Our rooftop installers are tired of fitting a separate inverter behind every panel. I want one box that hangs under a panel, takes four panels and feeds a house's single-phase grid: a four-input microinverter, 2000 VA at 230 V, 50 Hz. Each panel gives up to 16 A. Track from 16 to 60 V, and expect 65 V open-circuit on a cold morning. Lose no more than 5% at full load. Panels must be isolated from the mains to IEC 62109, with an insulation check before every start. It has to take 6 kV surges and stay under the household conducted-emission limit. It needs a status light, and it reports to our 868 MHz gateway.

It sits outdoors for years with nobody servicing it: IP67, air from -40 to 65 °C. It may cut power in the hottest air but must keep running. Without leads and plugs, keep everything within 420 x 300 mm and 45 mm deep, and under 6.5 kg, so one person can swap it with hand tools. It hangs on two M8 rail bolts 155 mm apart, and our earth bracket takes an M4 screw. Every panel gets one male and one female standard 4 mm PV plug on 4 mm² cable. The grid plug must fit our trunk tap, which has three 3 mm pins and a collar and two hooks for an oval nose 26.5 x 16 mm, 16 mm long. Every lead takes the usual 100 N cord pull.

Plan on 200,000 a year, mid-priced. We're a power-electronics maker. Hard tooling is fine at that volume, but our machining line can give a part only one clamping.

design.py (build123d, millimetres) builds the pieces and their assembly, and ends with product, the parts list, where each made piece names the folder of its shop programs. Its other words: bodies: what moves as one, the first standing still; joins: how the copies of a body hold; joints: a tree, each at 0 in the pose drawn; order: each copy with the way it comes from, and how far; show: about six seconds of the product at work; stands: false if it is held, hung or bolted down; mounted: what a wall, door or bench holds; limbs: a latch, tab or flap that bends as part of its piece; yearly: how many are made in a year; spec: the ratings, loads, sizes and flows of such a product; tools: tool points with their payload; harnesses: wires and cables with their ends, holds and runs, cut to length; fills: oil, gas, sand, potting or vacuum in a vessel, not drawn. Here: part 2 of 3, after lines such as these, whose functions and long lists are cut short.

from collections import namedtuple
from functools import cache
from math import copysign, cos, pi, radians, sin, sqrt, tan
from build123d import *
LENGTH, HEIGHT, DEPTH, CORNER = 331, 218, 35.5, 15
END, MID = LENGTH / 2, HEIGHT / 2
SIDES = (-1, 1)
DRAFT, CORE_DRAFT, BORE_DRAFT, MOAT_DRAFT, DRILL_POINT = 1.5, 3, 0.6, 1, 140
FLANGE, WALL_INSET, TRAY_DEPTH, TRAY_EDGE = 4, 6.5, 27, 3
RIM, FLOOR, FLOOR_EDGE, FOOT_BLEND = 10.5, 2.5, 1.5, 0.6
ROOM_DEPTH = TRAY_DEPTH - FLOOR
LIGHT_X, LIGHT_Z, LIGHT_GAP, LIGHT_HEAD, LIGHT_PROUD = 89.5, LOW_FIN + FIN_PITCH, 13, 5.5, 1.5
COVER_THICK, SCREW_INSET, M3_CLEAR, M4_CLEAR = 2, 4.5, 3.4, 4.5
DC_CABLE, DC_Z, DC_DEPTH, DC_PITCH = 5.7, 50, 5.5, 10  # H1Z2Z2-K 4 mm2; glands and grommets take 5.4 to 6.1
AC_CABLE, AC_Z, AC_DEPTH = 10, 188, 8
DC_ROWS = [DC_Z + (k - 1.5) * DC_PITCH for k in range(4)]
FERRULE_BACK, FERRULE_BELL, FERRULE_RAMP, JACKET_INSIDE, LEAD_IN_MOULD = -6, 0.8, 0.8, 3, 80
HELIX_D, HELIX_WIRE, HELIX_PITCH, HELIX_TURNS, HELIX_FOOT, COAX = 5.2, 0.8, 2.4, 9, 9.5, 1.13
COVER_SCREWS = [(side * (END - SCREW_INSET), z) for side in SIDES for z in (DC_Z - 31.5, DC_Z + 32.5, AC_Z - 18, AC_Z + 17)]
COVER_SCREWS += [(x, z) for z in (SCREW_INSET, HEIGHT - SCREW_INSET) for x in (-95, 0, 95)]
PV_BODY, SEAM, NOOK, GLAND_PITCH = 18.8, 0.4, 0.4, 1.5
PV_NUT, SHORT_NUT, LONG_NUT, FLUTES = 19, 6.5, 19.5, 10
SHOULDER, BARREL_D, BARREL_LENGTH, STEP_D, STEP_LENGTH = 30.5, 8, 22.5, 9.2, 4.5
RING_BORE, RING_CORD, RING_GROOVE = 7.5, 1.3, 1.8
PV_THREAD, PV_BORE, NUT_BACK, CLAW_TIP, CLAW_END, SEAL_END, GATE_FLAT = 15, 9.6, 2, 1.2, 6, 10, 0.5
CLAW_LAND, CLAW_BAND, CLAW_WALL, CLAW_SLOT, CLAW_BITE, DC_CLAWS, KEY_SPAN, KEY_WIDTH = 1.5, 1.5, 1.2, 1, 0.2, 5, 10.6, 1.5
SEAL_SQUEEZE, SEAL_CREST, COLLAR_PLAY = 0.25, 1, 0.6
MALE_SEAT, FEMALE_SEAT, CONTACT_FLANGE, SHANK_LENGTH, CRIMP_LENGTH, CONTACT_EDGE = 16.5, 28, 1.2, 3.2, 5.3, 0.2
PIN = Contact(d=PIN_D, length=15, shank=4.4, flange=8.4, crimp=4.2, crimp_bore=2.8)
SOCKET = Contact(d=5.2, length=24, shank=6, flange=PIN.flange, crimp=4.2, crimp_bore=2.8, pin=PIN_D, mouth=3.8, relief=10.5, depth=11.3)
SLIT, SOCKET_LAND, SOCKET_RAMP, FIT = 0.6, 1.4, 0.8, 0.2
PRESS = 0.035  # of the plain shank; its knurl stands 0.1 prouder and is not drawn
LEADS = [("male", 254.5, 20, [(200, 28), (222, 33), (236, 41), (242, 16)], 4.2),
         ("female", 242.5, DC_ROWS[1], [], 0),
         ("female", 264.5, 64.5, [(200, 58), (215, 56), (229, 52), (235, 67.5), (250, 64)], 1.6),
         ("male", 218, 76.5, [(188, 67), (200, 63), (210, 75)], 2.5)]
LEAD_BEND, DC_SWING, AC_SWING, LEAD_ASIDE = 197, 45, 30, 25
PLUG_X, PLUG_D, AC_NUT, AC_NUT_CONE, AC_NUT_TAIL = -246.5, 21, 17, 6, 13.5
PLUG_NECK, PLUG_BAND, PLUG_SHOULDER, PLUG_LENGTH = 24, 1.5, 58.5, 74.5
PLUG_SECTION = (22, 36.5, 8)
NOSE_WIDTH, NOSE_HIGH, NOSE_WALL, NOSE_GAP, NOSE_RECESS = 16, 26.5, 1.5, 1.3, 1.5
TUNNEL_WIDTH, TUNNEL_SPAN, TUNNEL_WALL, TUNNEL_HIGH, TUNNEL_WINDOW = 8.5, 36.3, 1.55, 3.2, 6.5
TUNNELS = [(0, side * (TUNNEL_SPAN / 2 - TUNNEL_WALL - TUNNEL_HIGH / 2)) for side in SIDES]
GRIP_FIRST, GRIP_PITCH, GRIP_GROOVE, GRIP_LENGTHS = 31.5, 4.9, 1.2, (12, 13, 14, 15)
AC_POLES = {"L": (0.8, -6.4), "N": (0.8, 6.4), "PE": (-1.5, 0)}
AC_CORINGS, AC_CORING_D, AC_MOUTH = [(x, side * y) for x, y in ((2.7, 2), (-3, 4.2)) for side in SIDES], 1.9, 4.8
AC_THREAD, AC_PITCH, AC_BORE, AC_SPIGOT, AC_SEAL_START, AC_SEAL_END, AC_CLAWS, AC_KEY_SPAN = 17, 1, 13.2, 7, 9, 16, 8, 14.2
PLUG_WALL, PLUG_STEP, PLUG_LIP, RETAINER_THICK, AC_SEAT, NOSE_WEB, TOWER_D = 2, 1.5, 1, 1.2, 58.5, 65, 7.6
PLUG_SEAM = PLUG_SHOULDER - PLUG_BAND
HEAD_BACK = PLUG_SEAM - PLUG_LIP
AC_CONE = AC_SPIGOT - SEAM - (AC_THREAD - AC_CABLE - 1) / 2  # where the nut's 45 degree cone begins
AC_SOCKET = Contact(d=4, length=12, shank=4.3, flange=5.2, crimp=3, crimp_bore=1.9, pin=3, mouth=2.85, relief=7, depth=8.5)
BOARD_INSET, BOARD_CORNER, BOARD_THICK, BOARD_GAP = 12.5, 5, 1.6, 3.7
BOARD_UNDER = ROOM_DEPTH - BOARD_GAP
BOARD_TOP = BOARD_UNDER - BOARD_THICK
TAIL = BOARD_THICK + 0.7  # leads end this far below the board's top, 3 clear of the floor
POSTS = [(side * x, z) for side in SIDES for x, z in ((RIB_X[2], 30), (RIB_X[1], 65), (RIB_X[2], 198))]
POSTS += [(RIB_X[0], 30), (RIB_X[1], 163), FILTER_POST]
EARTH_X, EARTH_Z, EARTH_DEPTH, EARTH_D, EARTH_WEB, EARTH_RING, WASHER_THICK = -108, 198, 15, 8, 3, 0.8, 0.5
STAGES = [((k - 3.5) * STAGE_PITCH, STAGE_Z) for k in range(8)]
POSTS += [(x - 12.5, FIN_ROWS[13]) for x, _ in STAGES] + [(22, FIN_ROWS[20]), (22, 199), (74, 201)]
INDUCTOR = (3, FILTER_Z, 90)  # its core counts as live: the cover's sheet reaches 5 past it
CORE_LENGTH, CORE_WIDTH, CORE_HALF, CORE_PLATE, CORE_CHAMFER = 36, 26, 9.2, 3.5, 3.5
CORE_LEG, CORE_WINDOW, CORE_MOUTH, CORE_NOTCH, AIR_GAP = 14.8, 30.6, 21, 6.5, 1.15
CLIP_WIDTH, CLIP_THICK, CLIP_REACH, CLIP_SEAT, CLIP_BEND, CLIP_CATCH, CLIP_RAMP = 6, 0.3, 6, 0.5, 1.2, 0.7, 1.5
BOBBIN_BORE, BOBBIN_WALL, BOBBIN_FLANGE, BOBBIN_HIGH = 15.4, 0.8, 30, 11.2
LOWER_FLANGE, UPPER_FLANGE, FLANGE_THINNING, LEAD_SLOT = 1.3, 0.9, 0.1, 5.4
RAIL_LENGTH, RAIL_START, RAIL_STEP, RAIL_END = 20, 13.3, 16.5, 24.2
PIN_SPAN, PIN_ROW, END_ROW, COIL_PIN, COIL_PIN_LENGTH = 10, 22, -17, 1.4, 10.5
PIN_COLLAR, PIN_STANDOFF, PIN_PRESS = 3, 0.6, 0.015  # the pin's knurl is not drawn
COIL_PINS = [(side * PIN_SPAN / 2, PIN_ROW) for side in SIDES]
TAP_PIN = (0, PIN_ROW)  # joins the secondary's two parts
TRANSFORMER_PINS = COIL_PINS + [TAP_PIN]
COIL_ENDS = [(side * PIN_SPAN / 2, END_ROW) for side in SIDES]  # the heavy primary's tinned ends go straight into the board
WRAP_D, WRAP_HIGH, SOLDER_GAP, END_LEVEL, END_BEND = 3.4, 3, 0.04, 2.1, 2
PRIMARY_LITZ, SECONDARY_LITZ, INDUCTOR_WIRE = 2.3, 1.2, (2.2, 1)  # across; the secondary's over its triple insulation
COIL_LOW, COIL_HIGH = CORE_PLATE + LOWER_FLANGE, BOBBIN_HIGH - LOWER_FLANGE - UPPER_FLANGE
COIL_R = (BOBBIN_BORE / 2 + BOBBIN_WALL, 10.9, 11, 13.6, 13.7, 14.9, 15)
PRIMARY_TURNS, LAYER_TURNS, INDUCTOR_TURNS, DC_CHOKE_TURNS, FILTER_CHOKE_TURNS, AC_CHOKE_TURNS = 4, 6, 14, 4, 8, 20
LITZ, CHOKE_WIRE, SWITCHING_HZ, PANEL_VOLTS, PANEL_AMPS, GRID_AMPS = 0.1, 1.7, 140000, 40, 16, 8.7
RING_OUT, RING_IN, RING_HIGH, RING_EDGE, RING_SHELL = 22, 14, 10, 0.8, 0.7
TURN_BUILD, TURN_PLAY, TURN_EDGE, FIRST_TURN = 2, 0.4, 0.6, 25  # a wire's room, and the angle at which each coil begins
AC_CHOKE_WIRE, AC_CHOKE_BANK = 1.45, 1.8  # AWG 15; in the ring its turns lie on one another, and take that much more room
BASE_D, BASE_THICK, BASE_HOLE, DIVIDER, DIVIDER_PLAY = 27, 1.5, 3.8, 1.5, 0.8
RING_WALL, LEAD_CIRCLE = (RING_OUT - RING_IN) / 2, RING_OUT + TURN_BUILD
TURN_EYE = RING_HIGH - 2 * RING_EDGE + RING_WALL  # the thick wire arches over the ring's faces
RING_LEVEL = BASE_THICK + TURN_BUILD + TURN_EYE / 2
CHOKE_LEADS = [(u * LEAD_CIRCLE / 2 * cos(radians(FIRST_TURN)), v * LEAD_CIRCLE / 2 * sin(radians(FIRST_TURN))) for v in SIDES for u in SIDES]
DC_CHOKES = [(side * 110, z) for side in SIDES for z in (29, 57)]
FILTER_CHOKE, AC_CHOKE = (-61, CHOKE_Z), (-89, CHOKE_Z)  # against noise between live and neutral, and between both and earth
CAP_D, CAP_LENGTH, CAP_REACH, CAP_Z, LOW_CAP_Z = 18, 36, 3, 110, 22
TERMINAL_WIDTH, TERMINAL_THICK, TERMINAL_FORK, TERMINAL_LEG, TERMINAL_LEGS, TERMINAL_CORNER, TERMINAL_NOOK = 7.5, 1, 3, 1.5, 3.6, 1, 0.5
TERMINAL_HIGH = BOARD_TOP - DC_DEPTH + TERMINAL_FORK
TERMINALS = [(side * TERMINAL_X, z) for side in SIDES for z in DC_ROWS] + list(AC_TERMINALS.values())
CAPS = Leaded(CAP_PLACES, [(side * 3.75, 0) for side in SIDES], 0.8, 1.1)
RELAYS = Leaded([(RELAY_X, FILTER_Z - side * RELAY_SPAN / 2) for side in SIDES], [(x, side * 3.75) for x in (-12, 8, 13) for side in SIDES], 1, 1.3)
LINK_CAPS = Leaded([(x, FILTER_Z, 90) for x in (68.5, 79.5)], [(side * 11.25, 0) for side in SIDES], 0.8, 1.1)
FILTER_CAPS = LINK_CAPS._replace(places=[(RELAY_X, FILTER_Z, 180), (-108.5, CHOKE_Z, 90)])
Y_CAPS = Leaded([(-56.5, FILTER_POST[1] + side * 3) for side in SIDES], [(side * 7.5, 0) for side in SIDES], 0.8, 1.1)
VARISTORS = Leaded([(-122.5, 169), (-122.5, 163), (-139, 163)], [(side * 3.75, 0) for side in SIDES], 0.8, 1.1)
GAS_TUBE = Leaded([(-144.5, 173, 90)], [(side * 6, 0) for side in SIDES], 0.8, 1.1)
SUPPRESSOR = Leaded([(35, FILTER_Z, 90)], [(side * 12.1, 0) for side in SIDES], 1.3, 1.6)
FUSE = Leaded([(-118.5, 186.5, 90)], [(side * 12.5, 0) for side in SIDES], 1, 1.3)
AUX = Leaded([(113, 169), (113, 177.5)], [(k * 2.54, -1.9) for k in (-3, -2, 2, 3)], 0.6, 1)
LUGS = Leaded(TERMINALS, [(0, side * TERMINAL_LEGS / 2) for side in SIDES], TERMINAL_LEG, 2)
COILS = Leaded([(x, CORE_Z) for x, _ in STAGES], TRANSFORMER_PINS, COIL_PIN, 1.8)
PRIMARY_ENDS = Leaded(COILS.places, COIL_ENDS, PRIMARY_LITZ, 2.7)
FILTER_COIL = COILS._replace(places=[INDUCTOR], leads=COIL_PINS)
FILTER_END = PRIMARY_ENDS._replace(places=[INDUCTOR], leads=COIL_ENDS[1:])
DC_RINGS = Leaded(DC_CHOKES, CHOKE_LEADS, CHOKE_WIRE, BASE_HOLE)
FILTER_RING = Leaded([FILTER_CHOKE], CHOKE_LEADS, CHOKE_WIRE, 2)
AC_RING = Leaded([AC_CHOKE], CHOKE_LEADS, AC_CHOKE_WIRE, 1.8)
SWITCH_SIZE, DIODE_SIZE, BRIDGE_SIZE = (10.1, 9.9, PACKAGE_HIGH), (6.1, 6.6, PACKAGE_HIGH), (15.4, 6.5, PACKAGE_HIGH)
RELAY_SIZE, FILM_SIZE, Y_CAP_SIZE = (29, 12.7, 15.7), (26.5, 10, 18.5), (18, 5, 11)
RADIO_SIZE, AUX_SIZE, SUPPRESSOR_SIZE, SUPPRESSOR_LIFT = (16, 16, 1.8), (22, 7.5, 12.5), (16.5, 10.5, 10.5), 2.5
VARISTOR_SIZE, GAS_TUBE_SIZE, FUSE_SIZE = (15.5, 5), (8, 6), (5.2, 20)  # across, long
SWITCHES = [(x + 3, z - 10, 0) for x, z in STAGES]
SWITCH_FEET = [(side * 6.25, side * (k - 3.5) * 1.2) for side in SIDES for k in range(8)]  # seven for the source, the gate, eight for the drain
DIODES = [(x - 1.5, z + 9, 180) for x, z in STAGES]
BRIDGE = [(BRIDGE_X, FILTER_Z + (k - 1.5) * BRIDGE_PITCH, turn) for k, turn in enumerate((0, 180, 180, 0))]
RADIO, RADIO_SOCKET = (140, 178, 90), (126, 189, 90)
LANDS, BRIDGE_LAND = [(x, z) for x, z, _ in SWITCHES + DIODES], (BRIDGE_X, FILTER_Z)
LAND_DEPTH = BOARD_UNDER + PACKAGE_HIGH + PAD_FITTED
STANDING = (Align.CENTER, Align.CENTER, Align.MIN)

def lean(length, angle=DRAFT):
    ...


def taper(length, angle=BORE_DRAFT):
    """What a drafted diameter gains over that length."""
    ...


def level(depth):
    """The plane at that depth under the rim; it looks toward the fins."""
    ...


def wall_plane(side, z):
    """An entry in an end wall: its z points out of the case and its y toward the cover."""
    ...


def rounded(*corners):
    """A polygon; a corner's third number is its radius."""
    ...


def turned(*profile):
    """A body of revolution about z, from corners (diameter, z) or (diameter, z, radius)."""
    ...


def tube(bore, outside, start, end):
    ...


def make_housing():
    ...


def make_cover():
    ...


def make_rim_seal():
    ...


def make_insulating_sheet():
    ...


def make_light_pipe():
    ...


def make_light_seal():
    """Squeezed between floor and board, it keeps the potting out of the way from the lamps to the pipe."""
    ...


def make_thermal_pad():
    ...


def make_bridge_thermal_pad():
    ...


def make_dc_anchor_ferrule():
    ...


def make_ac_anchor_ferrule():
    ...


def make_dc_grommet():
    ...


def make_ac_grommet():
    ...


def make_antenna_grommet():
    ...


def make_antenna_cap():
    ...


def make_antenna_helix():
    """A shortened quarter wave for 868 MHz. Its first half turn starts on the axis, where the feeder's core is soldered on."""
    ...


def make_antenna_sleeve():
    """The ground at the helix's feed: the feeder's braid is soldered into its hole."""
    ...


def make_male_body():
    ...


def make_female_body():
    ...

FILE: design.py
def gland_nut(length, flutes):
    """Its inner cone closes the claws on the cable."""
    hole = DC_CABLE + 1
    with BuildPart() as nut:
        add(turned((hole, 0), (PV_NUT - taper(length), 0), (PV_NUT, length), (PV_THREAD, length), (PV_THREAD, NUT_BACK, NOOK),
                   (hole + 2, NUT_BACK), (hole, NUT_BACK - 1)))
        fillet(nut.faces().sort_by(Axis.Z)[0].outer_wire().edges(), 0.8)
        if flutes:
            with PolarLocations(PV_NUT / 2 + 2, flutes, start_angle=180 / flutes):
                Cone(2.6, 2.3, length, align=STANDING, mode=Mode.SUBTRACT)
    return nut.part


def make_short_gland_nut():
    return gland_nut(SHORT_NUT, 0)


def make_long_gland_nut():
    return gland_nut(LONG_NUT, FLUTES)


def gate_flat(wall, z, slope=0):
    """The plane of a flat that keeps a gate's stub off the wall at that x."""
    return Plane((wall - GATE_FLAT, 0, z), z_dir=(1, 0, lean(slope, BORE_DRAFT)))


def claw_ring(cable, bore, start, end, claws, keys):
    """As the nut has closed it, with its claws in the cable's jacket."""
    grip, nose, outside, band = cable - 2 * CLAW_BITE, cable + 1.4, bore - FIT, end - CLAW_BAND
    cone, mouth = start + (outside - nose) / 2, (CLAW_SLOT + taper(band - start)) / 2
    with BuildPart() as ring:
        add(turned((grip, start), (nose, start), (outside - taper(band - cone), cone), (outside, band), (outside, end),
                   (outside - 2 * CLAW_WALL, end), (grip + taper(CLAW_LAND, CORE_DRAFT), start + CLAW_LAND)))
        with BuildSketch(Plane.YZ):
            add(rounded((-mouth, start), (mouth, start), (CLAW_SLOT / 2, band, NOOK), (-CLAW_SLOT / 2, band, NOOK)))
        blade = extrude(amount=bore, mode=Mode.PRIVATE)
        with PolarLocations(cable / 4, claws, start_angle=180 / claws):
            add(blade, mode=Mode.SUBTRACT)
        split(bisect_by=gate_flat(bore / 2, band, -1), keep=Keep.BOTTOM)
        # Two keys keep the nut from twisting the cable
        with Locations((0, 0, band)), GridLocations(0, keys - CLAW_WALL, 1, 2):
            Box(KEY_WIDTH, CLAW_WALL, CLAW_BAND, align=STANDING)
    return ring.part


def make_dc_claw_ring():
    return claw_ring(DC_CABLE, PV_BORE, CLAW_TIP, CLAW_END, DC_CLAWS, KEY_SPAN)


def cable_seal(cable, bore, start, end):
    """Its crests are squeezed between cable and bore, and flow into the room beside its tapered ends; the claw ring presses on one of these."""
    recess, start = (bore - cable) / 4, start - SEAL_SQUEEZE
    crest = [(start + end + side * SEAL_CREST) / 2 for side in SIDES]
    return turned((cable + recess, start), (bore - recess, start), *[(bore + 2 * SEAL_SQUEEZE, z) for z in crest],
                  (bore - recess, end), (cable + recess, end), *[(cable - 2 * SEAL_SQUEEZE, z) for z in reversed(crest)])


def make_dc_cable_seal():
    return cable_seal(DC_CABLE, PV_BORE, CLAW_END, SEAL_END)


def retaining_collar(seat):
    """It slides along the jacket and over the crimp, presses the contact home by its flange and keeps it there, and gives the cable seal its floor."""
    end, bore, outside = seat - CONTACT_FLANGE, DC_CABLE + COLLAR_PLAY, PV_BORE - FIT
    with BuildPart() as collar:
        add(turned((outside, SEAL_END), (outside - taper(end - SEAL_END), end), (bore, end), (bore + taper(end - SEAL_END), SEAL_END)))
        split(bisect_by=gate_flat(PV_BORE / 2, SEAL_END, 1), keep=Keep.BOTTOM)
    return collar.part


def make_short_retaining_collar():
    return retaining_collar(MALE_SEAT)


def make_long_retaining_collar():
    return retaining_collar(FEMALE_SEAT)


def contact_profile(size, relieved=True):
    """(diameter, z) corners. The flange seats at z = 0, with the crimp barrel behind it and the knurled shank before it."""
    back, edge = -CONTACT_FLANGE - CRIMP_LENGTH, CONTACT_EDGE
    rear = [(0, -CONTACT_FLANGE), (size.crimp_bore, -CONTACT_FLANGE - edge), (size.crimp_bore, back), (size.crimp, back), (size.crimp, -CONTACT_FLANGE)]
    flange = [(size.flange - 2 * edge, -CONTACT_FLANGE), (size.flange, edge - CONTACT_FLANGE), (size.flange, -edge), (size.flange - 2 * edge, 0)]
    shank = [(size.shank, 0), (size.shank, SHANK_LENGTH - (size.shank - size.d) / 2), (size.d, SHANK_LENGTH)]
    if size.pin:
        land, end, floor = (size.length - depth for depth in (SOCKET_LAND, size.relief, size.depth))
        relief = [(size.mouth, land), (size.pin + FIT, land - SOCKET_RAMP), (size.pin + FIT, end + 2 * edge), (size.mouth, end)] if relieved else []
        tip = [(size.d, size.length), (size.mouth + 2 * edge, size.length), (size.mouth, size.length - 2 * edge), *relief,
               (size.mouth, floor + edge), (0, floor)]
    else:
        tip = [(size.d, size.length - size.d / 3), (size.d * 2 / 3, size.length), (0, size.length)]
    return rear + flange + shank + tip


def contact(size):
    """A socket is slit into four fingers. They spring on the pin at the narrow mouth, and clear it behind."""
    with BuildPart() as body:
        add(turned(*contact_profile(size)))
        if size.pin:
            with Locations((0, 0, size.length - size.depth + SLIT)), PolarLocations(0, 2, angular_range=180):
                Box(size.flange, SLIT, size.depth, align=STANDING, mode=Mode.SUBTRACT)
    return body.part


def make_pin_contact():
    return contact(PIN)


def make_socket_contact():
    return contact(SOCKET)


def make_o_ring():
    with BuildPart() as ring:
        Torus((RING_BORE + RING_CORD) / 2, RING_CORD / 2)
    return ring.part


# ---------------------------------------------------------------- AC plug
def plug_section(z, inset):
    width, high, corner = PLUG_SECTION
    with BuildSketch(Plane.XY.offset(z)) as outline:
        RectangleRounded(width - 2 * inset, high - 2 * inset, corner - inset)
    return outline.sketch


def plug_flare(inset):
    """From the round neck to the shoulder; the neck's arcs match the shoulder's sides and corners."""
    angles = (-30, 30, 80, 100, 150, 210, 260, 280, 330)
    neck = Wire([Edge.make_circle(PLUG_D / 2 - inset, Plane.XY.offset(PLUG_NECK), a, b) for a, b in zip(angles, angles[1:])])
    return Solid.make_loft([neck, plug_section(PLUG_SEAM, inset).wire()], ruled=True)


def make_ac_plug_shell():
    start, neck = AC_NUT + 2 * SEAM, PLUG_D - 2 * PLUG_WALL - FIT
    with BuildPart() as shell:
        add(plug_flare(0))
        add(plug_flare(PLUG_WALL), mode=Mode.SUBTRACT)
        add(turned((AC_BORE + FIT, AC_SPIGOT), (AC_THREAD, AC_SPIGOT), (AC_THREAD, start, NOOK), (PLUG_D, start), (PLUG_D, PLUG_NECK),
                   (neck, PLUG_NECK), (neck - FIT, start + PLUG_STEP, NOOK), (AC_BORE + FIT, start + PLUG_STEP, 2 * NOOK), (AC_BORE, start, NOOK),
                   (AC_CABLE + 1, start), (AC_CABLE + 1, AC_SEAL_END), (AC_BORE, AC_SEAL_END, NOOK)))
        # Keyways for the claw ring
        Box(KEY_WIDTH + FIT, AC_KEY_SPAN + FIT, AC_SEAL_START + FIT, align=STANDING, mode=Mode.SUBTRACT)
        # Ledge for the contact retainer and the head's lip
        ledge = extrude(plug_section(PLUG_SEAM, PLUG_STEP), -PLUG_LIP - RETAINER_THICK, mode=Mode.PRIVATE)
        add(ledge.fillet(FIT, ledge.edges().group_by(Axis.Z)[0]), mode=Mode.SUBTRACT)
        # Grip grooves on both flanks
        with BuildPart(mode=Mode.SUBTRACT) as grooves:
            with BuildSketch(Plane.YZ):
                for k, length in enumerate(GRIP_LENGTHS):
                    with Locations((0, GRIP_FIRST + k * GRIP_PITCH)):
                        SlotOverall(length, GRIP_GROOVE)
            extrude(amount=PLUG_D, both=True)
            add(plug_flare(GRIP_GROOVE / 2), mode=Mode.SUBTRACT)
            fillet(grooves.edges(Select.NEW), NOOK)
    return shell.part


def nose_outline(z, inset):
    with BuildSketch(Plane.XY.offset(z)) as outline:
        SlotOverall(NOSE_HIGH - 2 * inset, NOSE_WIDTH - 2 * inset, rotation=90)
    return outline.sketch


def moat(outline, island, length):
    """A drafted pocket round an island, from its blended floor along z."""
    with BuildPart() as pocket:
        extrude(outline, length, taper=-MOAT_DRAFT)
        extrude(island, length, taper=BORE_DRAFT, mode=Mode.SUBTRACT)
        fillet(pocket.faces().sort_by(Axis.Z)[0].edges(), NOOK)
    return pocket.part


def tunnel_windows(side):
    with BuildPart() as windows:
        with BuildSketch(Plane.YZ):
            with Locations(*[(y, PLUG_SHOULDER + TUNNEL_WINDOW / 2) for _, y in TUNNELS]):
                Rectangle(TUNNEL_HIGH - FIT, TUNNEL_WINDOW)
        extrude(amount=side * 2 * NOSE_WIDTH, taper=-BORE_DRAFT)
    return windows.part


def make_ac_plug_head():
    floor, face, length, shank = NOSE_WEB + NOSE_WALL, PLUG_LENGTH - NOSE_RECESS, PLUG_LENGTH - PLUG_SHOULDER, AC_SEAT + SHANK_LENGTH
    with BuildPart() as head:
        # Shoulder plate, with the lip that locates it in the shell
        extrude(plug_section(HEAD_BACK, PLUG_STEP + FIT), PLUG_LIP)
        extrude(plug_section(PLUG_SEAM, 0), PLUG_BAND)
        # The nose has a latch tunnel above and below, open at the sides where the mate's hooks catch
        with BuildSketch(Plane.XY.offset(PLUG_SHOULDER)) as outline:
            SlotOverall(NOSE_HIGH, NOSE_WIDTH, rotation=90)
            Rectangle(TUNNEL_WIDTH, TUNNEL_SPAN)
            fillet(outline.vertices().filter_by(lambda corner: abs(corner.X) < NOSE_WIDTH / 3), 1.2)
        extrude(amount=length, taper=BORE_DRAFT)
        with BuildSketch(Plane.XY.offset(PLUG_SHOULDER)):
            with Locations(*TUNNELS):
                RectangleRounded(TUNNEL_WIDTH - 2 * TUNNEL_WALL, TUNNEL_HIGH, NOOK)
        extrude(amount=length, taper=-BORE_DRAFT, mode=Mode.SUBTRACT)
        add([tunnel_windows(side) for side in SIDES], mode=Mode.SUBTRACT)
        # It is a shroud round the contact carrier; the mate's sealing collar enters the gap
        add(moat(nose_outline(floor, NOSE_WALL), nose_outline(floor, NOSE_WALL + NOSE_GAP), PLUG_LENGTH - floor), mode=Mode.SUBTRACT)
        extrude(nose_outline(face, NOSE_WALL + NOSE_GAP), NOSE_RECESS, mode=Mode.SUBTRACT)
        # Behind a web it is cored out round three towers
        web = Plane.XY.offset(NOSE_WEB)
        with BuildSketch(web, mode=Mode.PRIVATE) as towers:
            with Locations(*AC_POLES.values()):
                Circle(TOWER_D / 2)
            fillet(towers.vertices(), 2 * NOOK)
        add(moat(nose_outline(NOSE_WEB, NOSE_WALL), towers.sketch, NOSE_WEB - HEAD_BACK).mirror(web), mode=Mode.SUBTRACT)
        # Three contact bores, in which the flanges lie sunk, and four corings between them
        well, seat = AC_SOCKET.flange + FIT, AC_SOCKET.shank - PRESS
        bore = turned((0, HEAD_BACK), (well + taper(AC_SEAT - HEAD_BACK), HEAD_BACK), (well, AC_SEAT, NOOK), (seat + lean(SHANK_LENGTH, BORE_DRAFT), AC_SEAT),
                      (seat - lean(SHANK_LENGTH, BORE_DRAFT), shank), (AC_MOUTH - taper(face - shank), shank + NOOK), (AC_MOUTH, face), (0, face))
        with Locations(*AC_POLES.values()):
            add(bore, mode=Mode.SUBTRACT)
        with Locations(*AC_CORINGS):
            add(turned((0, floor), (AC_CORING_D - taper(face - floor), floor, NOOK), (AC_CORING_D, face), (0, face)), mode=Mode.SUBTRACT)
    return head.part


def make_ac_contact_retainer():
    """Shut in between shell and head, its sleeves back the flanges against the push of the mate's pins."""
    back, flange = HEAD_BACK - RETAINER_THICK, AC_SEAT - CONTACT_FLANGE
    with BuildPart() as retainer:
        extrude(plug_section(back, PLUG_STEP + FIT), RETAINER_THICK)
        split(bisect_by=gate_flat(PLUG_SECTION[0] / 2 - PLUG_STEP, back), keep=Keep.BOTTOM)
        with Locations((0, 0, HEAD_BACK)), Locations(*AC_POLES.values()):
            Cylinder(AC_SOCKET.flange / 2, flange - HEAD_BACK, align=STANDING)
            Hole((AC_SOCKET.crimp + FIT) / 2)
    return retainer.part


def make_ac_gland_nut():
    hole = AC_CABLE + 1
    with BuildPart() as nut:
        add(turned((hole, 0), (AC_NUT_TAIL, 0), (PLUG_D - taper(AC_NUT - AC_NUT_CONE), AC_NUT_CONE), (PLUG_D, AC_NUT), (AC_THREAD, AC_NUT),
                   (AC_THREAD, AC_SPIGOT - SEAM), (hole, AC_CONE)))
        fillet(nut.edges().filter_by(GeomType.CIRCLE).filter_by_position(Axis.Z, AC_NUT_CONE, AC_NUT_CONE + 0.1), 4)
    return nut.part


def make_ac_claw_ring():
    return claw_ring(AC_CABLE, AC_BORE, AC_CONE + FIT, AC_SEAL_START, AC_CLAWS, AC_KEY_SPAN)


def make_ac_cable_seal():
    return cable_seal(AC_CABLE, AC_BORE, AC_SEAL_START, AC_SEAL_END)


def make_ac_socket_contact():
    return contact(AC_SOCKET)


# ---------------------------------------------------------------- board and magnetics
def on_board(x, z, turn=0):
    """A place on the board's top, seen from the cover: own x runs toward -x, own y up, own z toward the cover."""
    return Plane((x, -BOARD_TOP, z), x_dir=(-1, 0, 0), z_dir=(0, 1, 0)).location * Rot(0, 0, turn)


def under_board(x, z, turn=0):
    return level(BOARD_UNDER).location * Pos(x, z) * Rot(0, 0, turn)


def board_xy(spots):
    """Places (x, z) in the board's own coordinates."""
    return [(-x, z - MID) for x, z in spots]


def make_main_board():
    with BuildPart() as board:
        with BuildSketch():
            RectangleRounded(LENGTH - 2 * BOARD_INSET, HEIGHT - 2 * BOARD_INSET, BOARD_CORNER)
            with Locations(*board_xy([(EARTH_X, EARTH_Z)])):
                SlotCenterPoint((0, RIM), (0, 0), EARTH_D + 4, mode=Mode.SUBTRACT)
            with Locations(*board_xy(POSTS)):
                Circle(M3_CLEAR / 2, mode=Mode.SUBTRACT)
            for part in (CAPS, RELAYS, LINK_CAPS, FILTER_CAPS, Y_CAPS, VARISTORS, GAS_TUBE, SUPPRESSOR, FUSE, AUX, LUGS,
                         COILS, PRIMARY_ENDS, FILTER_COIL, FILTER_END, DC_RINGS, FILTER_RING, AC_RING):
                leads = [(on_board(*place) * Pos(lead)).position for place in part.places for lead in part.leads]
                with Locations(*board_xy([(lead.X, lead.Z) for lead in leads])):
                    Circle(part.hole / 2, mode=Mode.SUBTRACT)
        extrude(amount=BOARD_THICK)
    return board.part


def terminal_outline():
    """Corners (across, up, radius) of the blade with its two legs, and the fork into which a lead's end drops."""
    edge, outer, inner = TERMINAL_WIDTH / 2, (TERMINAL_LEGS + TERMINAL_LEG) / 2, (TERMINAL_LEGS - TERMINAL_LEG) / 2
    half = [(*corner, TERMINAL_NOOK) for corner in ((inner, TERMINAL_NOOK), (inner, -TAIL), (outer, -TAIL))]
    half += [(outer, 0, 0), (edge, 0, TERMINAL_NOOK), (edge, TERMINAL_HIGH, TERMINAL_CORNER)]
    half += [(TERMINAL_FORK / 2, up, TERMINAL_CORNER) for up in (TERMINAL_HIGH, BOARD_TOP - DC_DEPTH - TERMINAL_FORK / 2)]
    return half + [(-across, up, radius) for across, up, radius in reversed(half)]


def make_lead_terminal():
    with BuildPart() as terminal:
        with BuildSketch(Plane.YZ):
            add(rounded(*terminal_outline()))
        extrude(amount=TERMINAL_THICK / 2, both=True)
    return terminal.part


def make_core_half():
    with BuildPart() as core:
        with BuildSketch() as outline:
            Rectangle(CORE_LENGTH, CORE_WIDTH)
            chamfer(outline.vertices(), CORE_CHAMFER)
            with GridLocations(0, CORE_WIDTH, 1, 2):
                Circle(CORE_NOTCH / 2, mode=Mode.SUBTRACT)
            with GridLocations(CORE_LENGTH, 0, 2, 1):
                Rectangle(CLIP_THICK + 2 * CLIP_BEND, CLIP_WIDTH + 1, mode=Mode.SUBTRACT)
        extrude(amount=CORE_HALF)
        with BuildSketch(Plane.XY.offset(CORE_PLATE)):
            Circle(CORE_WINDOW / 2)
            Rectangle(CORE_MOUTH, CORE_LENGTH)
        extrude(amount=CORE_HALF, mode=Mode.SUBTRACT)
        Cylinder(CORE_LEG / 2, CORE_HALF - AIR_GAP / 2, align=STANDING)
        # Seats for the clips' feet, each with a groove for the catch
        with GridLocations(CORE_LENGTH, 0, 2, 1):
            Box(2 * CLIP_REACH + 1, CLIP_WIDTH + 1, CLIP_SEAT, align=STANDING, mode=Mode.SUBTRACT)
        with BuildSketch(Plane.XZ):
            with Locations((0, CLIP_SEAT)), GridLocations(CORE_LENGTH - 2 * (CLIP_REACH - CLIP_RAMP), 0, 2, 1):
                Polygon((-CLIP_RAMP, 0), (CLIP_RAMP, 0), (0, CLIP_CATCH), align=None)
        extrude(amount=(CLIP_WIDTH + 1) / 2, both=True, mode=Mode.SUBTRACT)
    return core.part


def clip_line():
    """The middle of the strip: a channel whose feet catch in the two halves and press them together; its back lies at x = 0."""
    back, foot = -CLIP_THICK / 2, CORE_HALF - CLIP_SEAT + CLIP_THICK / 2
    half = [(-CLIP_REACH, foot), (CLIP_RAMP - CLIP_REACH, foot - CLIP_CATCH), (2 * CLIP_RAMP - CLIP_REACH, foot), (back, foot)]
    with BuildLine(Plane.XZ) as middle:
        FilletPolyline(*half, *[(x, -z) for x, z in reversed(half)], radius=CLIP_BEND + CLIP_THICK / 2)
    return middle.wire()


def make_core_clip():
    path = clip_line()
    with BuildPart() as clip:
        with BuildSketch(Plane(path @ 0, x_dir=(0, 1, 0), z_dir=path % 0)):
            Rectangle(CLIP_WIDTH, CLIP_THICK)
        sweep(path=path)
    return clip.part


def make_bobbin():
    barrel, top = 2 * COIL_R[0], CORE_PLATE + BOBBIN_HIGH
    with BuildPart() as bobbin:
        add(turned((0, CORE_PLATE), (BOBBIN_FLANGE, CORE_PLATE), (BOBBIN_FLANGE, COIL_LOW - FLANGE_THINNING), (barrel, COIL_LOW),
                   (barrel, top - UPPER_FLANGE), (BOBBIN_FLANGE, top - UPPER_FLANGE + FLANGE_THINNING), (BOBBIN_FLANGE, top), (0, top)))
        # The thick lower flange runs out to a rail, which holds the secondary's pins well off the core
        with Locations((0, RAIL_STEP / 2, CORE_PLATE)):
            Box(RAIL_LENGTH, RAIL_STEP, LOWER_FLANGE - FLANGE_THINNING, align=STANDING)
        with BuildSketch(Plane.XY.offset(CORE_PLATE)):
            with Locations((0, (RAIL_START + RAIL_END) / 2)):
                Rectangle(RAIL_LENGTH, RAIL_END - RAIL_START)
        extrude(amount=PIN_STANDOFF - CORE_PLATE, taper=DRAFT)
        # A slot on each side leads the wires' ends out
        with BuildSketch(Plane.XY.offset(COIL_LOW)):
            Rectangle(LEAD_SLOT, 2 * RAIL_STEP)
            Circle(barrel / 2 + FIT, mode=Mode.SUBTRACT)
        extrude(amount=-COIL_LOW, taper=-BORE_DRAFT, mode=Mode.SUBTRACT)
        add(turned((0, CORE_PLATE), (BOBBIN_BORE, CORE_PLATE), (BOBBIN_BORE - taper(BOBBIN_HIGH), top), (0, top)), mode=Mode.SUBTRACT)
        with Locations(*TRANSFORMER_PINS):
            Hole((COIL_PIN - PIN_PRESS) / 2)
    return bobbin.part


def make_bobbin_pin():
    """Its collar stops it in the bobbin and stands on the board."""
    with BuildPart() as pin:
        with Locations((0, 0, -TAIL)):
            Cylinder(COIL_PIN / 2, COIL_PIN_LENGTH, align=STANDING)
        chamfer(pin.edges().filter_by(GeomType.CIRCLE), CONTACT_EDGE)
        Cylinder(PIN_COLLAR / 2, PIN_STANDOFF, align=STANDING)
    return pin.part


def wrapped_end(inner, outer, x, pin, width=SECONDARY_LITZ):
    """A winding's end drops into the flange's slot at that x, passes under the layers outside it, and is wrapped round its pin."""
    with BuildPart() as end:
        for reach, high in ((2 * PIN_ROW, SECONDARY_LITZ), (COIL_R[outer], LOWER_FLANGE)):
            with BuildSketch(Plane.XY.offset(CORE_PLATE)):
                left, right = ([(u + side * width / 2, v) for u, v in ((x, 0), (x, RAIL_STEP + FIT), (pin[0] or x, PIN_ROW))] for side in SIDES)
                Polygon(*right, *reversed(left), align=None)
                Circle(COIL_R[inner] + 2 * FIT, mode=Mode.SUBTRACT)
                Circle(reach, mode=Mode.INTERSECT)
            extrude(amount=high)
        with Locations((*pin, CORE_PLATE)):
            Cylinder(WRAP_D / 2, WRAP_HIGH, align=STANDING)
            Hole((COIL_PIN + SOLDER_GAP) / 2)
    return end.part


def board_end(hole):
    """A heavy end drops through the flange's slot and the core's notch, and is bent down into that hole of the board."""
    start = (copysign(PRIMARY_LITZ + FIT, hole[0]) / 2, -(COIL_R[2] + COIL_R[3]) / 2)
    with BuildPart() as end:
        with BuildLine() as line:
            FilletPolyline((*start, COIL_LOW), (*start, END_LEVEL), (*hole, END_LEVEL), (*hole, -TAIL), radius=END_BEND)
        with BuildSketch(Plane((*start, COIL_LOW))):
            Circle(PRIMARY_LITZ / 2)
        sweep(path=line.line)
    return end.part


def coil(inner, outer, *ends):
    """The room that a winding or tape fills on the bobbin."""
    with BuildPart() as layer:
        add([tube(2 * COIL_R[inner], 2 * COIL_R[outer], COIL_LOW, COIL_LOW + COIL_HIGH), *ends])
    return layer.part


def secondary(inner, outer, side):
    """Triple-insulated litz of 0.47 mm2, stripped only at the pins. At the tap two ends lie side by side, each on its half of the pin."""
    tap = wrapped_end(inner, outer, 0, TAP_PIN, 2 * SECONDARY_LITZ).split(Plane.YZ, Keep.TOP if side > 0 else Keep.BOTTOM)
    return coil(inner, outer, tap, wrapped_end(inner, outer, side * (LEAD_SLOT - SECONDARY_LITZ - FIT) / 2, COIL_PINS[side > 0]))


def make_inner_secondary_winding():  # two layers
    return secondary(0, 1, -1)


def make_inner_barrier_tape():
    return coil(1, 2)


def make_primary_winding():  # 2.3 mm2 litz, rolled to 1.7 x 2.5
    return coil(2, 3, *[board_end(hole) for hole in COIL_ENDS])


def make_outer_barrier_tape():
    return coil(3, 4)


def make_outer_secondary_winding():  # one layer more, in series
    return secondary(4, 5, 1)


def make_inductor_winding():  # flat wire
    return coil(0, 5, board_end(COIL_ENDS[1]), wrapped_end(0, 5, 0, COIL_PINS[1], INDUCTOR_WIRE[0]))


def make_outer_tape():
    return coil(5, 6)


def make_ring_core():
    with BuildPart() as core:
        add(tube(RING_IN, RING_OUT, RING_LEVEL - RING_HIGH / 2, RING_LEVEL + RING_HIGH / 2))
        fillet(core.edges().filter_by(GeomType.CIRCLE), RING_EDGE)
    return core.part


def make_powder_core():  # iron-silicon powder of permeability 90
    return make_ring_core()


def make_ribbon_core():  # nanocrystalline, of permeability 30000 at 100 kHz
    return tube(RING_IN, RING_OUT, RING_LEVEL - RING_HIGH / 2, RING_LEVEL + RING_HIGH / 2)


def ring_section(build, inside=0):
    with BuildSketch(Plane.XZ) as section:
        with Locations(((RING_OUT - RING_WALL - inside) / 2, RING_LEVEL)):
            SlotOverall(TURN_EYE + 2 * build, RING_WALL + 2 * build + inside, rotation=90)
    return section.sketch

def choke_winding(turns, in_hand, wire=CHOKE_WIRE, inside=0):
    """The two like coils of a ring choke; their ends pass through base and board."""
    with BuildPart() as turn:
        extrude(ring_section(TURN_BUILD, inside), (wire + TURN_PLAY) / 2, both=True)
        fillet(turn.faces().filter_by(Axis.Y).edges(), TURN_EDGE)
    with BuildPart() as winding:
        revolve(ring_section(RING_SHELL), Axis.Z)
        # The turns lie close in the ring and fan out over it
        for half in (0, 180):
            with PolarLocations(0, turns * in_hand, half + FIRST_TURN, 180 - 2 * FIRST_TURN, endpoint=True):
                add(turn.part)
        with BuildSketch(Plane.XY.offset(-TAIL)):
            for x, y in CHOKE_LEADS:
                with Locations((x, y)):
                    SlotOverall(in_hand * wire, wire, rotation=90 + copysign(FIRST_TURN, x * y))
        extrude(amount=TAIL + RING_LEVEL - RING_HIGH / 2)
        revolve(ring_section(0), Axis.Z, mode=Mode.SUBTRACT)
        # Between the coils the ring is glued to its base
        Box(BASE_D, DIVIDER + FIT, RING_LEVEL + RING_HIGH / 2 + FIT, align=STANDING, mode=Mode.SUBTRACT)
    return winding.part


def make_dc_choke_winding():
    return choke_winding(DC_CHOKE_TURNS, in_hand=2)


def make_ac_choke_winding():
    with BuildPart() as winding:
        add(choke_winding(AC_CHOKE_TURNS, in_hand=1, wire=AC_CHOKE_WIRE, inside=AC_CHOKE_BANK))
        add(make_ribbon_core(), mode=Mode.SUBTRACT)
    return winding.part


def make_filter_choke_winding():
    """Its second coil is wound against the AC choke's, so that the fields of live and neutral add: 20 uH, and 18 at the current's crest."""
    return choke_winding(FILTER_CHOKE_TURNS, in_hand=1)


def make_choke_base():
    """A saddle carries the ring, and a blade stands in it between the two coils; notches guide their ends."""
    with BuildPart() as base:
        with BuildSketch():
            Circle(BASE_D / 2)
            for lead in CHOKE_LEADS:
                SlotCenterPoint(2 * Vector(lead), lead, BASE_HOLE, mode=Mode.SUBTRACT)
        extrude(amount=BASE_THICK)
        with BuildSketch(Plane.XY.offset(BASE_THICK)):
            SlotOverall(RING_OUT, DIVIDER)
        extrude(amount=RING_LEVEL + RING_HIGH / 2 - BASE_THICK, taper=BORE_DRAFT)
        fillet(base.faces().filter_by(Axis.Z).sort_by(Axis.Z)[1].inner_wires().edges(), NOOK)
        add(turned((RING_IN - DIVIDER_PLAY, RING_LEVEL - RING_HIGH / 2, NOOK), (BASE_D, RING_LEVEL - RING_HIGH / 2), (BASE_D, RING_LEVEL + RING_HIGH / 2),
                   (RING_IN - DIVIDER_PLAY - taper(RING_HIGH, DRAFT), RING_LEVEL + RING_HIGH / 2)), mode=Mode.SUBTRACT)
    return base.part


# ---------------------------------------------------------------- bought parts
def bent_lead(wire, *corners):
    with BuildPart() as lead:
        with BuildLine() as line:
            FilletPolyline(*corners, radius=1.5)
        with BuildSketch(Plane(corners[0])):
            Circle(wire / 2)
        sweep(path=line.line)
    return lead.part


def make_input_capacitor():
    """It lies on the board, with its leads bent down at the origin."""
    axis = CAP_D / 2
    with BuildPart() as cap:
        with BuildSketch(Plane.XZ.offset(CAP_REACH)):
            with Locations((0, axis)):
                Circle(CAP_D / 2)
        extrude(amount=CAP_LENGTH)
        fillet(cap.edges().filter_by(GeomType.CIRCLE), 1)
        add([bent_lead(CAPS.wire, (x, 0, -TAIL), (x, 0, axis), (x, -CAP_REACH, axis)) for x, _ in CAPS.leads])
    return cap.part


def package(size, leaded=None, feet=(), foot=None):
    """A moulded body, with leads through the board or flat feet on it."""
    with BuildPart() as body:
        Box(*size, align=STANDING)
        chamfer(body.edges().group_by(Axis.Z)[-1], min(size[2] / 10, 0.5))
        if leaded:
            with Locations((0, 0, -TAIL)), Locations(*leaded.leads):
                Cylinder(leaded.wire / 2, TAIL, align=STANDING)
        if feet:
            with Locations(*feet):
                Box(*foot, align=STANDING)
    return body.part


def make_primary_mosfet():  # HDSOP-16, cooled through its top
    return package(SWITCH_SIZE, feet=SWITCH_FEET, foot=(2.5, 0.7, 0.5))


def make_rectifier_diode():  # TO-252
    with BuildPart() as diode:
        add(package(DIODE_SIZE, feet=[(-4.5, side * 2.3) for side in SIDES], foot=(3.5, 0.8, 0.5)))
        with Locations((DIODE_SIZE[0] / 2, 0)):
            Box(2.4, 5.3, 0.5, align=STANDING)
    return diode.part


def make_bridge_mosfet():  # HDSOP-10, cooled through its top
    return package(BRIDGE_SIZE, feet=GridLocations(18, 1.14, 2, 5).locations, foot=(3, 0.6, 0.5))


def make_varistor():
    d, thick = VARISTOR_SIZE
    with BuildPart() as disc:
        with Locations((0, 0, d / 2 + 1)):
            Cylinder(d / 2, thick, rotation=(90, 0, 0))
        fillet(disc.edges().filter_by(GeomType.CIRCLE), 1.8)
        with Locations((0, 0, -TAIL)), Locations(*VARISTORS.leads):
            Cylinder(VARISTORS.wire / 2, TAIL + d / 2, align=STANDING)
    return disc.part


def make_surge_suppressor():
    """A coated stack of diodes, which stands clear of the board on its two leads."""
    length, _, high = SUPPRESSOR_SIZE
    axis = SUPPRESSOR_LIFT + high / 2
    with BuildPart() as stack:
        with Locations((0, 0, axis)):
            Box(*SUPPRESSOR_SIZE)
        fillet(stack.edges(), 1.5)
        add([bent_lead(SUPPRESSOR.wire, (x, 0, -TAIL), (x, 0, axis), (copysign(length / 2, x), 0, axis)) for x, _ in SUPPRESSOR.leads])
    return stack.part


def axial(size, leaded):
    """A round body that lies on the board, with a lead bent down at each end."""
    d, length = size
    with BuildPart() as body:
        with Locations((0, 0, d / 2)):
            Cylinder(d / 2, length, rotation=(0, 90, 0))
        fillet(body.edges().filter_by(GeomType.CIRCLE), 0.6)
        add([bent_lead(leaded.wire, (x, 0, -TAIL), (x, 0, d / 2), (copysign(length / 2, x), 0, d / 2)) for x, _ in leaded.leads])
    return body.part


def pan_screw(d, length, head, high):
    """ISO 7045, with its cross recess."""
    with BuildPart() as screw:
        Cylinder(head / 2, high, align=STANDING)
        fillet(screw.edges().sort_by(Axis.Z)[-1], 0.55 * high)
        with Locations((0, 0, -length)):
            Cylinder(d / 2, length, align=STANDING)
        chamfer(screw.edges().sort_by(Axis.Z)[0], 0.12 * d)
        with Locations((0, 0, high)), PolarLocations(0, 2, angular_range=180):
            Box(0.9 * d, 0.2 * d, high, mode=Mode.SUBTRACT)
    return screw.part


# ---------------------------------------------------------------- places
def along_lead(side, x, z, depth=DC_DEPTH):
    """A connector's place: its z points away from the case, its x toward the cover."""
    return Plane((side * x, -depth, z), x_dir=(0, 1, 0), z_dir=(side, 0, 0)).location


def facing_cover(x, z, depth):
    return Plane((x, -depth, z), x_dir=(-1, 0, 0), z_dir=(0, 1, 0)).location


MALES, FEMALES = ([along_lead(side, x, z) for side in SIDES for kind, x, z, *_ in LEADS if kind == wanted] for wanted in ("male", "female"))
PLUG = along_lead(-1, -PLUG_X, AC_Z, AC_DEPTH)
ANTENNA = wall_plane(1, AC_Z).location * Pos(0, -AC_DEPTH)
TRANSFORMERS = [on_board(*spot) for spot in COILS.places]
WOUND = TRANSFORMERS + [on_board(*INDUCTOR)]
CHOKES = [on_board(*spot) for spot in DC_CHOKES + [AC_CHOKE, FILTER_CHOKE]]


def copies(piece, places):
    return [place * piece for place in places]


def both_ways(places):
    return [place * Rot(0, 0, turn) for place in places for turn in (0, 180)]


if __name__ == "__main__":
    assembly = Compound(children=[
        Location() * make_housing(),  # Housing-1
        Location() * make_cover(),  # Cover-1
        Location() * make_rim_seal(),  # Rim seal-1
        Location() * make_insulating_sheet(),  # Insulating sheet-1
        level(TRAY_DEPTH).location * Pos(LIGHT_X, LIGHT_Z) * make_light_pipe(),  # Light pipe-1
        facing_cover(LIGHT_X, LIGHT_Z, ROOM_DEPTH) * make_light_seal(),  # Light seal-1
        *copies(make_thermal_pad(), [facing_cover(*land, LAND_DEPTH) for land in LANDS]),  # Thermal pad
        facing_cover(*BRIDGE_LAND, LAND_DEPTH) * make_bridge_thermal_pad(),  # Bridge thermal pad-1
        *copies(pan_screw(4, 8, 8, 3.1), [facing_cover(x, z, -COVER_THICK) for x, z in COVER_SCREWS]),  # Cover screw
        *copies(pan_screw(3, 5, 5.6, 2.4), [facing_cover(x, z, BOARD_TOP) for x, z in POSTS]),  # Board screw
        facing_cover(EARTH_X, EARTH_Z, EARTH_DEPTH) * tube(4.3, 8, 0, WASHER_THICK),  # Toothed washer-1
        facing_cover(EARTH_X, EARTH_Z, EARTH_DEPTH - WASHER_THICK - EARTH_RING) * pan_screw(4, 8, 8, 3.1),  # Earth screw-1
        *copies(make_dc_grommet(), [wall_plane(side, DC_Z).location for side in SIDES]),  # DC grommet
        wall_plane(-1, AC_Z).location * make_ac_grommet(),  # AC grommet-1
        *copies(make_dc_anchor_ferrule(), [wall_plane(side, z).location * Pos(0, -DC_DEPTH, FERRULE_BACK) for side in SIDES for z in DC_ROWS]),  # DC anchor ferrule
        wall_plane(-1, AC_Z).location * Pos(0, -AC_DEPTH, FERRULE_BACK) * make_ac_anchor_ferrule(),  # AC anchor ferrule-1
        wall_plane(1, AC_Z).location * make_antenna_grommet(),  # Antenna grommet-1
        ANTENNA * make_antenna_cap(),  # Antenna cap-1
        ANTENNA * Pos(0, 0, HELIX_FOOT) * make_antenna_helix(),  # Antenna helix-1
        ANTENNA * make_antenna_sleeve(),  # Antenna sleeve-1
        *copies(make_male_body(), MALES),  # Male body
        *copies(make_female_body(), FEMALES),  # Female body
        *copies(make_short_gland_nut(), MALES),  # Short gland nut
        *copies(make_long_gland_nut(), FEMALES),  # Long gland nut
        *copies(make_dc_claw_ring(), MALES + FEMALES),  # DC claw ring
        *copies(make_dc_cable_seal(), MALES + FEMALES),  # DC cable seal
        *copies(make_short_retaining_collar(), MALES),  # Short retaining collar
        *copies(make_long_retaining_collar(), FEMALES),  # Long retaining collar
        *copies(make_pin_contact(), [place * Pos(0, 0, MALE_SEAT) for place in MALES]),  # Pin contact
        *copies(make_socket_contact(), [place * Pos(0, 0, FEMALE_SEAT) for place in FEMALES]),  # Socket contact
        *copies(make_o_ring(), [place * Pos(0, 0, SHOULDER + STEP_LENGTH / 2) for place in FEMALES]),  # O-ring
        PLUG * make_ac_plug_shell(),  # AC plug shell-1
        PLUG * make_ac_plug_head(),  # AC plug head-1
        PLUG * make_ac_contact_retainer(),  # AC contact retainer-1
        PLUG * make_ac_gland_nut(),  # AC gland nut-1
        PLUG * make_ac_claw_ring(),  # AC claw ring-1
        PLUG * make_ac_cable_seal(),  # AC cable seal-1
        *copies(make_ac_socket_contact(), [PLUG * Pos(*pole, AC_SEAT) for pole in AC_POLES.values()]),  # AC socket contact
        facing_cover(0, MID, BOARD_UNDER) * make_main_board(),  # Main board-1
        *copies(make_lead_terminal(), [on_board(*spot) for spot in TERMINALS]),  # Lead terminal
        *copies(make_core_half(), [place * half for place in WOUND for half in (Pos(), Pos(0, 0, 2 * CORE_HALF) * Rot(180, 0, 0))]),  # Core half
        *copies(make_core_clip(), [place * Pos(CORE_LENGTH / 2, 0, CORE_HALF) for place in both_ways(WOUND)]),  # Core clip
        *copies(make_bobbin(), WOUND),  # Bobbin
        *copies(make_bobbin_pin(), [on_board(*spot) * Pos(pin) for part in (COILS, FILTER_COIL) for spot in part.places for pin in part.leads]),  # Bobbin pin
        *copies(make_inner_secondary_winding(), TRANSFORMERS),  # Inner secondary winding
        *copies(make_inner_barrier_tape(), TRANSFORMERS),  # Inner barrier tape
        *copies(make_primary_winding(), TRANSFORMERS),  # Primary winding
        *copies(make_outer_barrier_tape(), TRANSFORMERS),  # Outer barrier tape
        *copies(make_outer_secondary_winding(), TRANSFORMERS),  # Outer secondary winding
        WOUND[-1] * make_inductor_winding(),  # Inductor winding-1
        *copies(make_outer_tape(), WOUND),  # Outer tape
        *copies(make_choke_base(), CHOKES),  # Choke base
        *copies(make_ring_core(), CHOKES[:len(DC_CHOKES)]),  # Ring core
        on_board(*AC_CHOKE) * make_ribbon_core(),  # Ribbon core-1
        on_board(*FILTER_CHOKE) * make_powder_core(),  # Powder core-1
        *copies(make_dc_choke_winding(), CHOKES[:len(DC_CHOKES)]),  # DC choke winding
        on_board(*AC_CHOKE) * make_ac_choke_winding(),  # AC choke winding-1
        on_board(*FILTER_CHOKE) * make_filter_choke_winding(),  # Filter choke winding-1
        *copies(make_input_capacitor(), [on_board(*spot) for spot in CAPS.places]),  # Input capacitor
        *copies(make_primary_mosfet(), [under_board(*spot) for spot in SWITCHES]),  # Primary MOSFET
        *copies(make_rectifier_diode(), [under_board(*spot) for spot in DIODES]),  # Rectifier diode
        *copies(make_bridge_mosfet(), [under_board(*spot) for spot in BRIDGE]),  # Bridge MOSFET
        *copies(package(RELAY_SIZE, RELAYS), [on_board(*spot) for spot in RELAYS.places]),  # Grid relay
        *copies(package(FILM_SIZE, LINK_CAPS), [on_board(*spot) for spot in LINK_CAPS.places]),  # Link capacitor
        *copies(package(FILM_SIZE, FILTER_CAPS), [on_board(*spot) for spot in FILTER_CAPS.places]),  # Filter capacitor
        *copies(package(Y_CAP_SIZE, Y_CAPS), [on_board(*spot) for spot in Y_CAPS.places]),  # Y capacitor
        *copies(make_varistor(), [on_board(*spot) for spot in VARISTORS.places]),  # Varistor
        on_board(*GAS_TUBE.places[0]) * axial(GAS_TUBE_SIZE, GAS_TUBE),  # Surge arrester-1
        on_board(*SUPPRESSOR.places[0]) * make_surge_suppressor(),  # Surge suppressor-1
        on_board(*FUSE.places[0]) * axial(FUSE_SIZE, FUSE),  # Fuse-1
        on_board(*RADIO) * package(RADIO_SIZE),  # Radio module-1
        *copies(package(AUX_SIZE, AUX), [on_board(*spot) for spot in AUX.places]),  # Auxiliary converter
    ])


# ---------------------------------------------------------------- product
def named(piece, count, first=1):
    return [f"{piece}-{k}" for k in range(first, first + count)]


def point(place, x=0, y=0, z=0):
    return [round(v, 3) for v in (place * Pos(x, y, z)).position]


def way(place, x=0, y=0, z=0):
    return [round(a - b, 3) for a, b in zip(point(place, x, y, z), point(place))]


def made(folder, material, finish, **more):
    return {"folder": folder, "material": material, "finish": finish, **more}


def bought(name, finish, grams, **more):
    return {"bought": name, "finish": finish, "grams": grams, **more}


def thread(male, d, start, end, pitch=GLAND_PITCH):
    return {"male": male, "d": d, "pitch": pitch, "from": [0, 0, start], "to": [0, 0, end]}


def put(names, direction, travel=40):
    return {"put": names, "from": direction, "travel": travel}


UP, DOWN = [0, 1, 0], [0, -1, 0]  # on the bench the case lies on its fins
BLACK, BLACK_RUBBER, TIN = "#262626 plastic", "black rubber", "tin"
joins, groups, bodies, joints, limbs, harnesses = [], [], {"case": []}, [], [], []


def lead_joint(name, parts, place, swing, back=False):
    """A plug swings on its flexible lead; its angle counts toward the fins, or back toward the cover."""
    x, y, z = point(place)
    side = 1 if x > 0 else -1
    bodies[name] = parts
    # The lead bends every way along its whole length
    joints.append({"name": name, "type": "hinge", "on": "case", "moves": name, "at": [side * LEAD_BEND, y, z], "axis": [0, 0, side if back else -side],
                   "range": [-swing, swing], "slack": True})


def nut_joint(plug, nut, place, travel, pitch=GLAND_PITCH, hemmed_in=False):
    """A gland nut screws off its spigot and back along the lead; between two other plugs, once its own is swung aside."""
    name = f"{plug} nut"
    bodies[name] = [nut]
    joints.append({"name": name, "type": "screw", "on": plug, "moves": name, "at": point(place), "axis": way(place, z=-1), "pitch": pitch,
                   "range": [0, round(360 * travel / pitch)], "comes_out": True, **({"after": {plug: LEAD_ASIDE}} if hemmed_in else {})})


# Transformers and the output inductor
SANDWICH = ("Inner secondary winding", "Inner barrier tape", "Primary winding", "Outer barrier tape", "Outer secondary winding")
for n, place in enumerate(WOUND, 1):
    bobbin, first = f"Bobbin-{n}", len(COILS.leads) * (n - 1) + 1
    halves, clips = named("Core half", 2, 2 * n - 1), named("Core clip", 2, 2 * n - 1)
    if n <= len(STAGES):
        pins = named("Bobbin pin", len(COILS.leads), first)
        layers = [f"{layer}-{n}" for layer in SANDWICH]
        ends = zip(layers[::2], (pins[::2], ["Main board-1"], pins[1:]))
    else:
        pins, layers = named("Bobbin pin", len(FILTER_COIL.leads), first), ["Inductor winding-1"]
        ends = [(layers[0], [pins[1], "Main board-1"])]
    joins += [[winding, other, "solder"] for winding, others in ends for other in others]
    layers.append(f"Outer tape-{n}")
    joins += [[pin, other, how] for pin in pins for other, how in ((bobbin, "press"), ("Main board-1", "solder"))]
    # Each layer is wound tight on the one below and varnished
    joins += [[outer, inner, "glue"] for outer, inner in zip(layers, [bobbin] + layers)]
    joins += [[halves[0], bobbin, "glue"], [*halves, "glue"]] + [[clip, halves[0], "snap"] for clip in clips]
    groups.append({"group": f"wound part {n}", "steps": [
        {"put": [bobbin]}, put(pins, DOWN), *[{"put": [layer], "in_place": "wound"} for layer in layers],
        put(halves[:1], DOWN), put(halves[1:], UP), put(clips[:1], way(place, x=1), 10), put(clips[1:], way(place, x=-1), 10)]})

# Ring chokes
RINGS = named("Ring core", len(DC_CHOKES)) + ["Ribbon core-1", "Powder core-1"]
for n, (core, winding) in enumerate(zip(RINGS, named("DC choke winding", len(DC_CHOKES)) + ["AC choke winding-1", "Filter choke winding-1"]), 1):
    base = f"Choke base-{n}"
    joins += [[core, base, "glue"], [winding, core, "glue"], [winding, "Main board-1", "solder"]]
    groups.append({"group": f"choke {n}", "steps": [{"put": [core]}, {"put": [winding], "in_place": "wound"}, put([base], DOWN)]})

# The board
ABOVE = (named("Lead terminal", len(TERMINALS)) + named("Input capacitor", len(CAPS.places)) + named("Grid relay", len(RELAYS.places))
         + named("Link capacitor", len(LINK_CAPS.places)) + named("Filter capacitor", len(FILTER_CAPS.places)) + named("Varistor", len(VARISTORS.places))
         + named("Y capacitor", len(Y_CAPS.places)) + named("Auxiliary converter", len(AUX.places))
         + ["Surge arrester-1", "Surge suppressor-1", "Fuse-1", "Radio module-1"])
BELOW = named("Primary MOSFET", len(SWITCHES)) + named("Rectifier diode", len(DIODES)) + named("Bridge MOSFET", len(BRIDGE))
PADS = named("Thermal pad", len(LANDS)) + ["Bridge thermal pad-1"]
joins += [[part, "Main board-1", "solder"] for part in ABOVE + BELOW]
joins += [[pad, "Housing-1", "glue"] for pad in PADS]  # they cling by their own tack until the board squeezes them
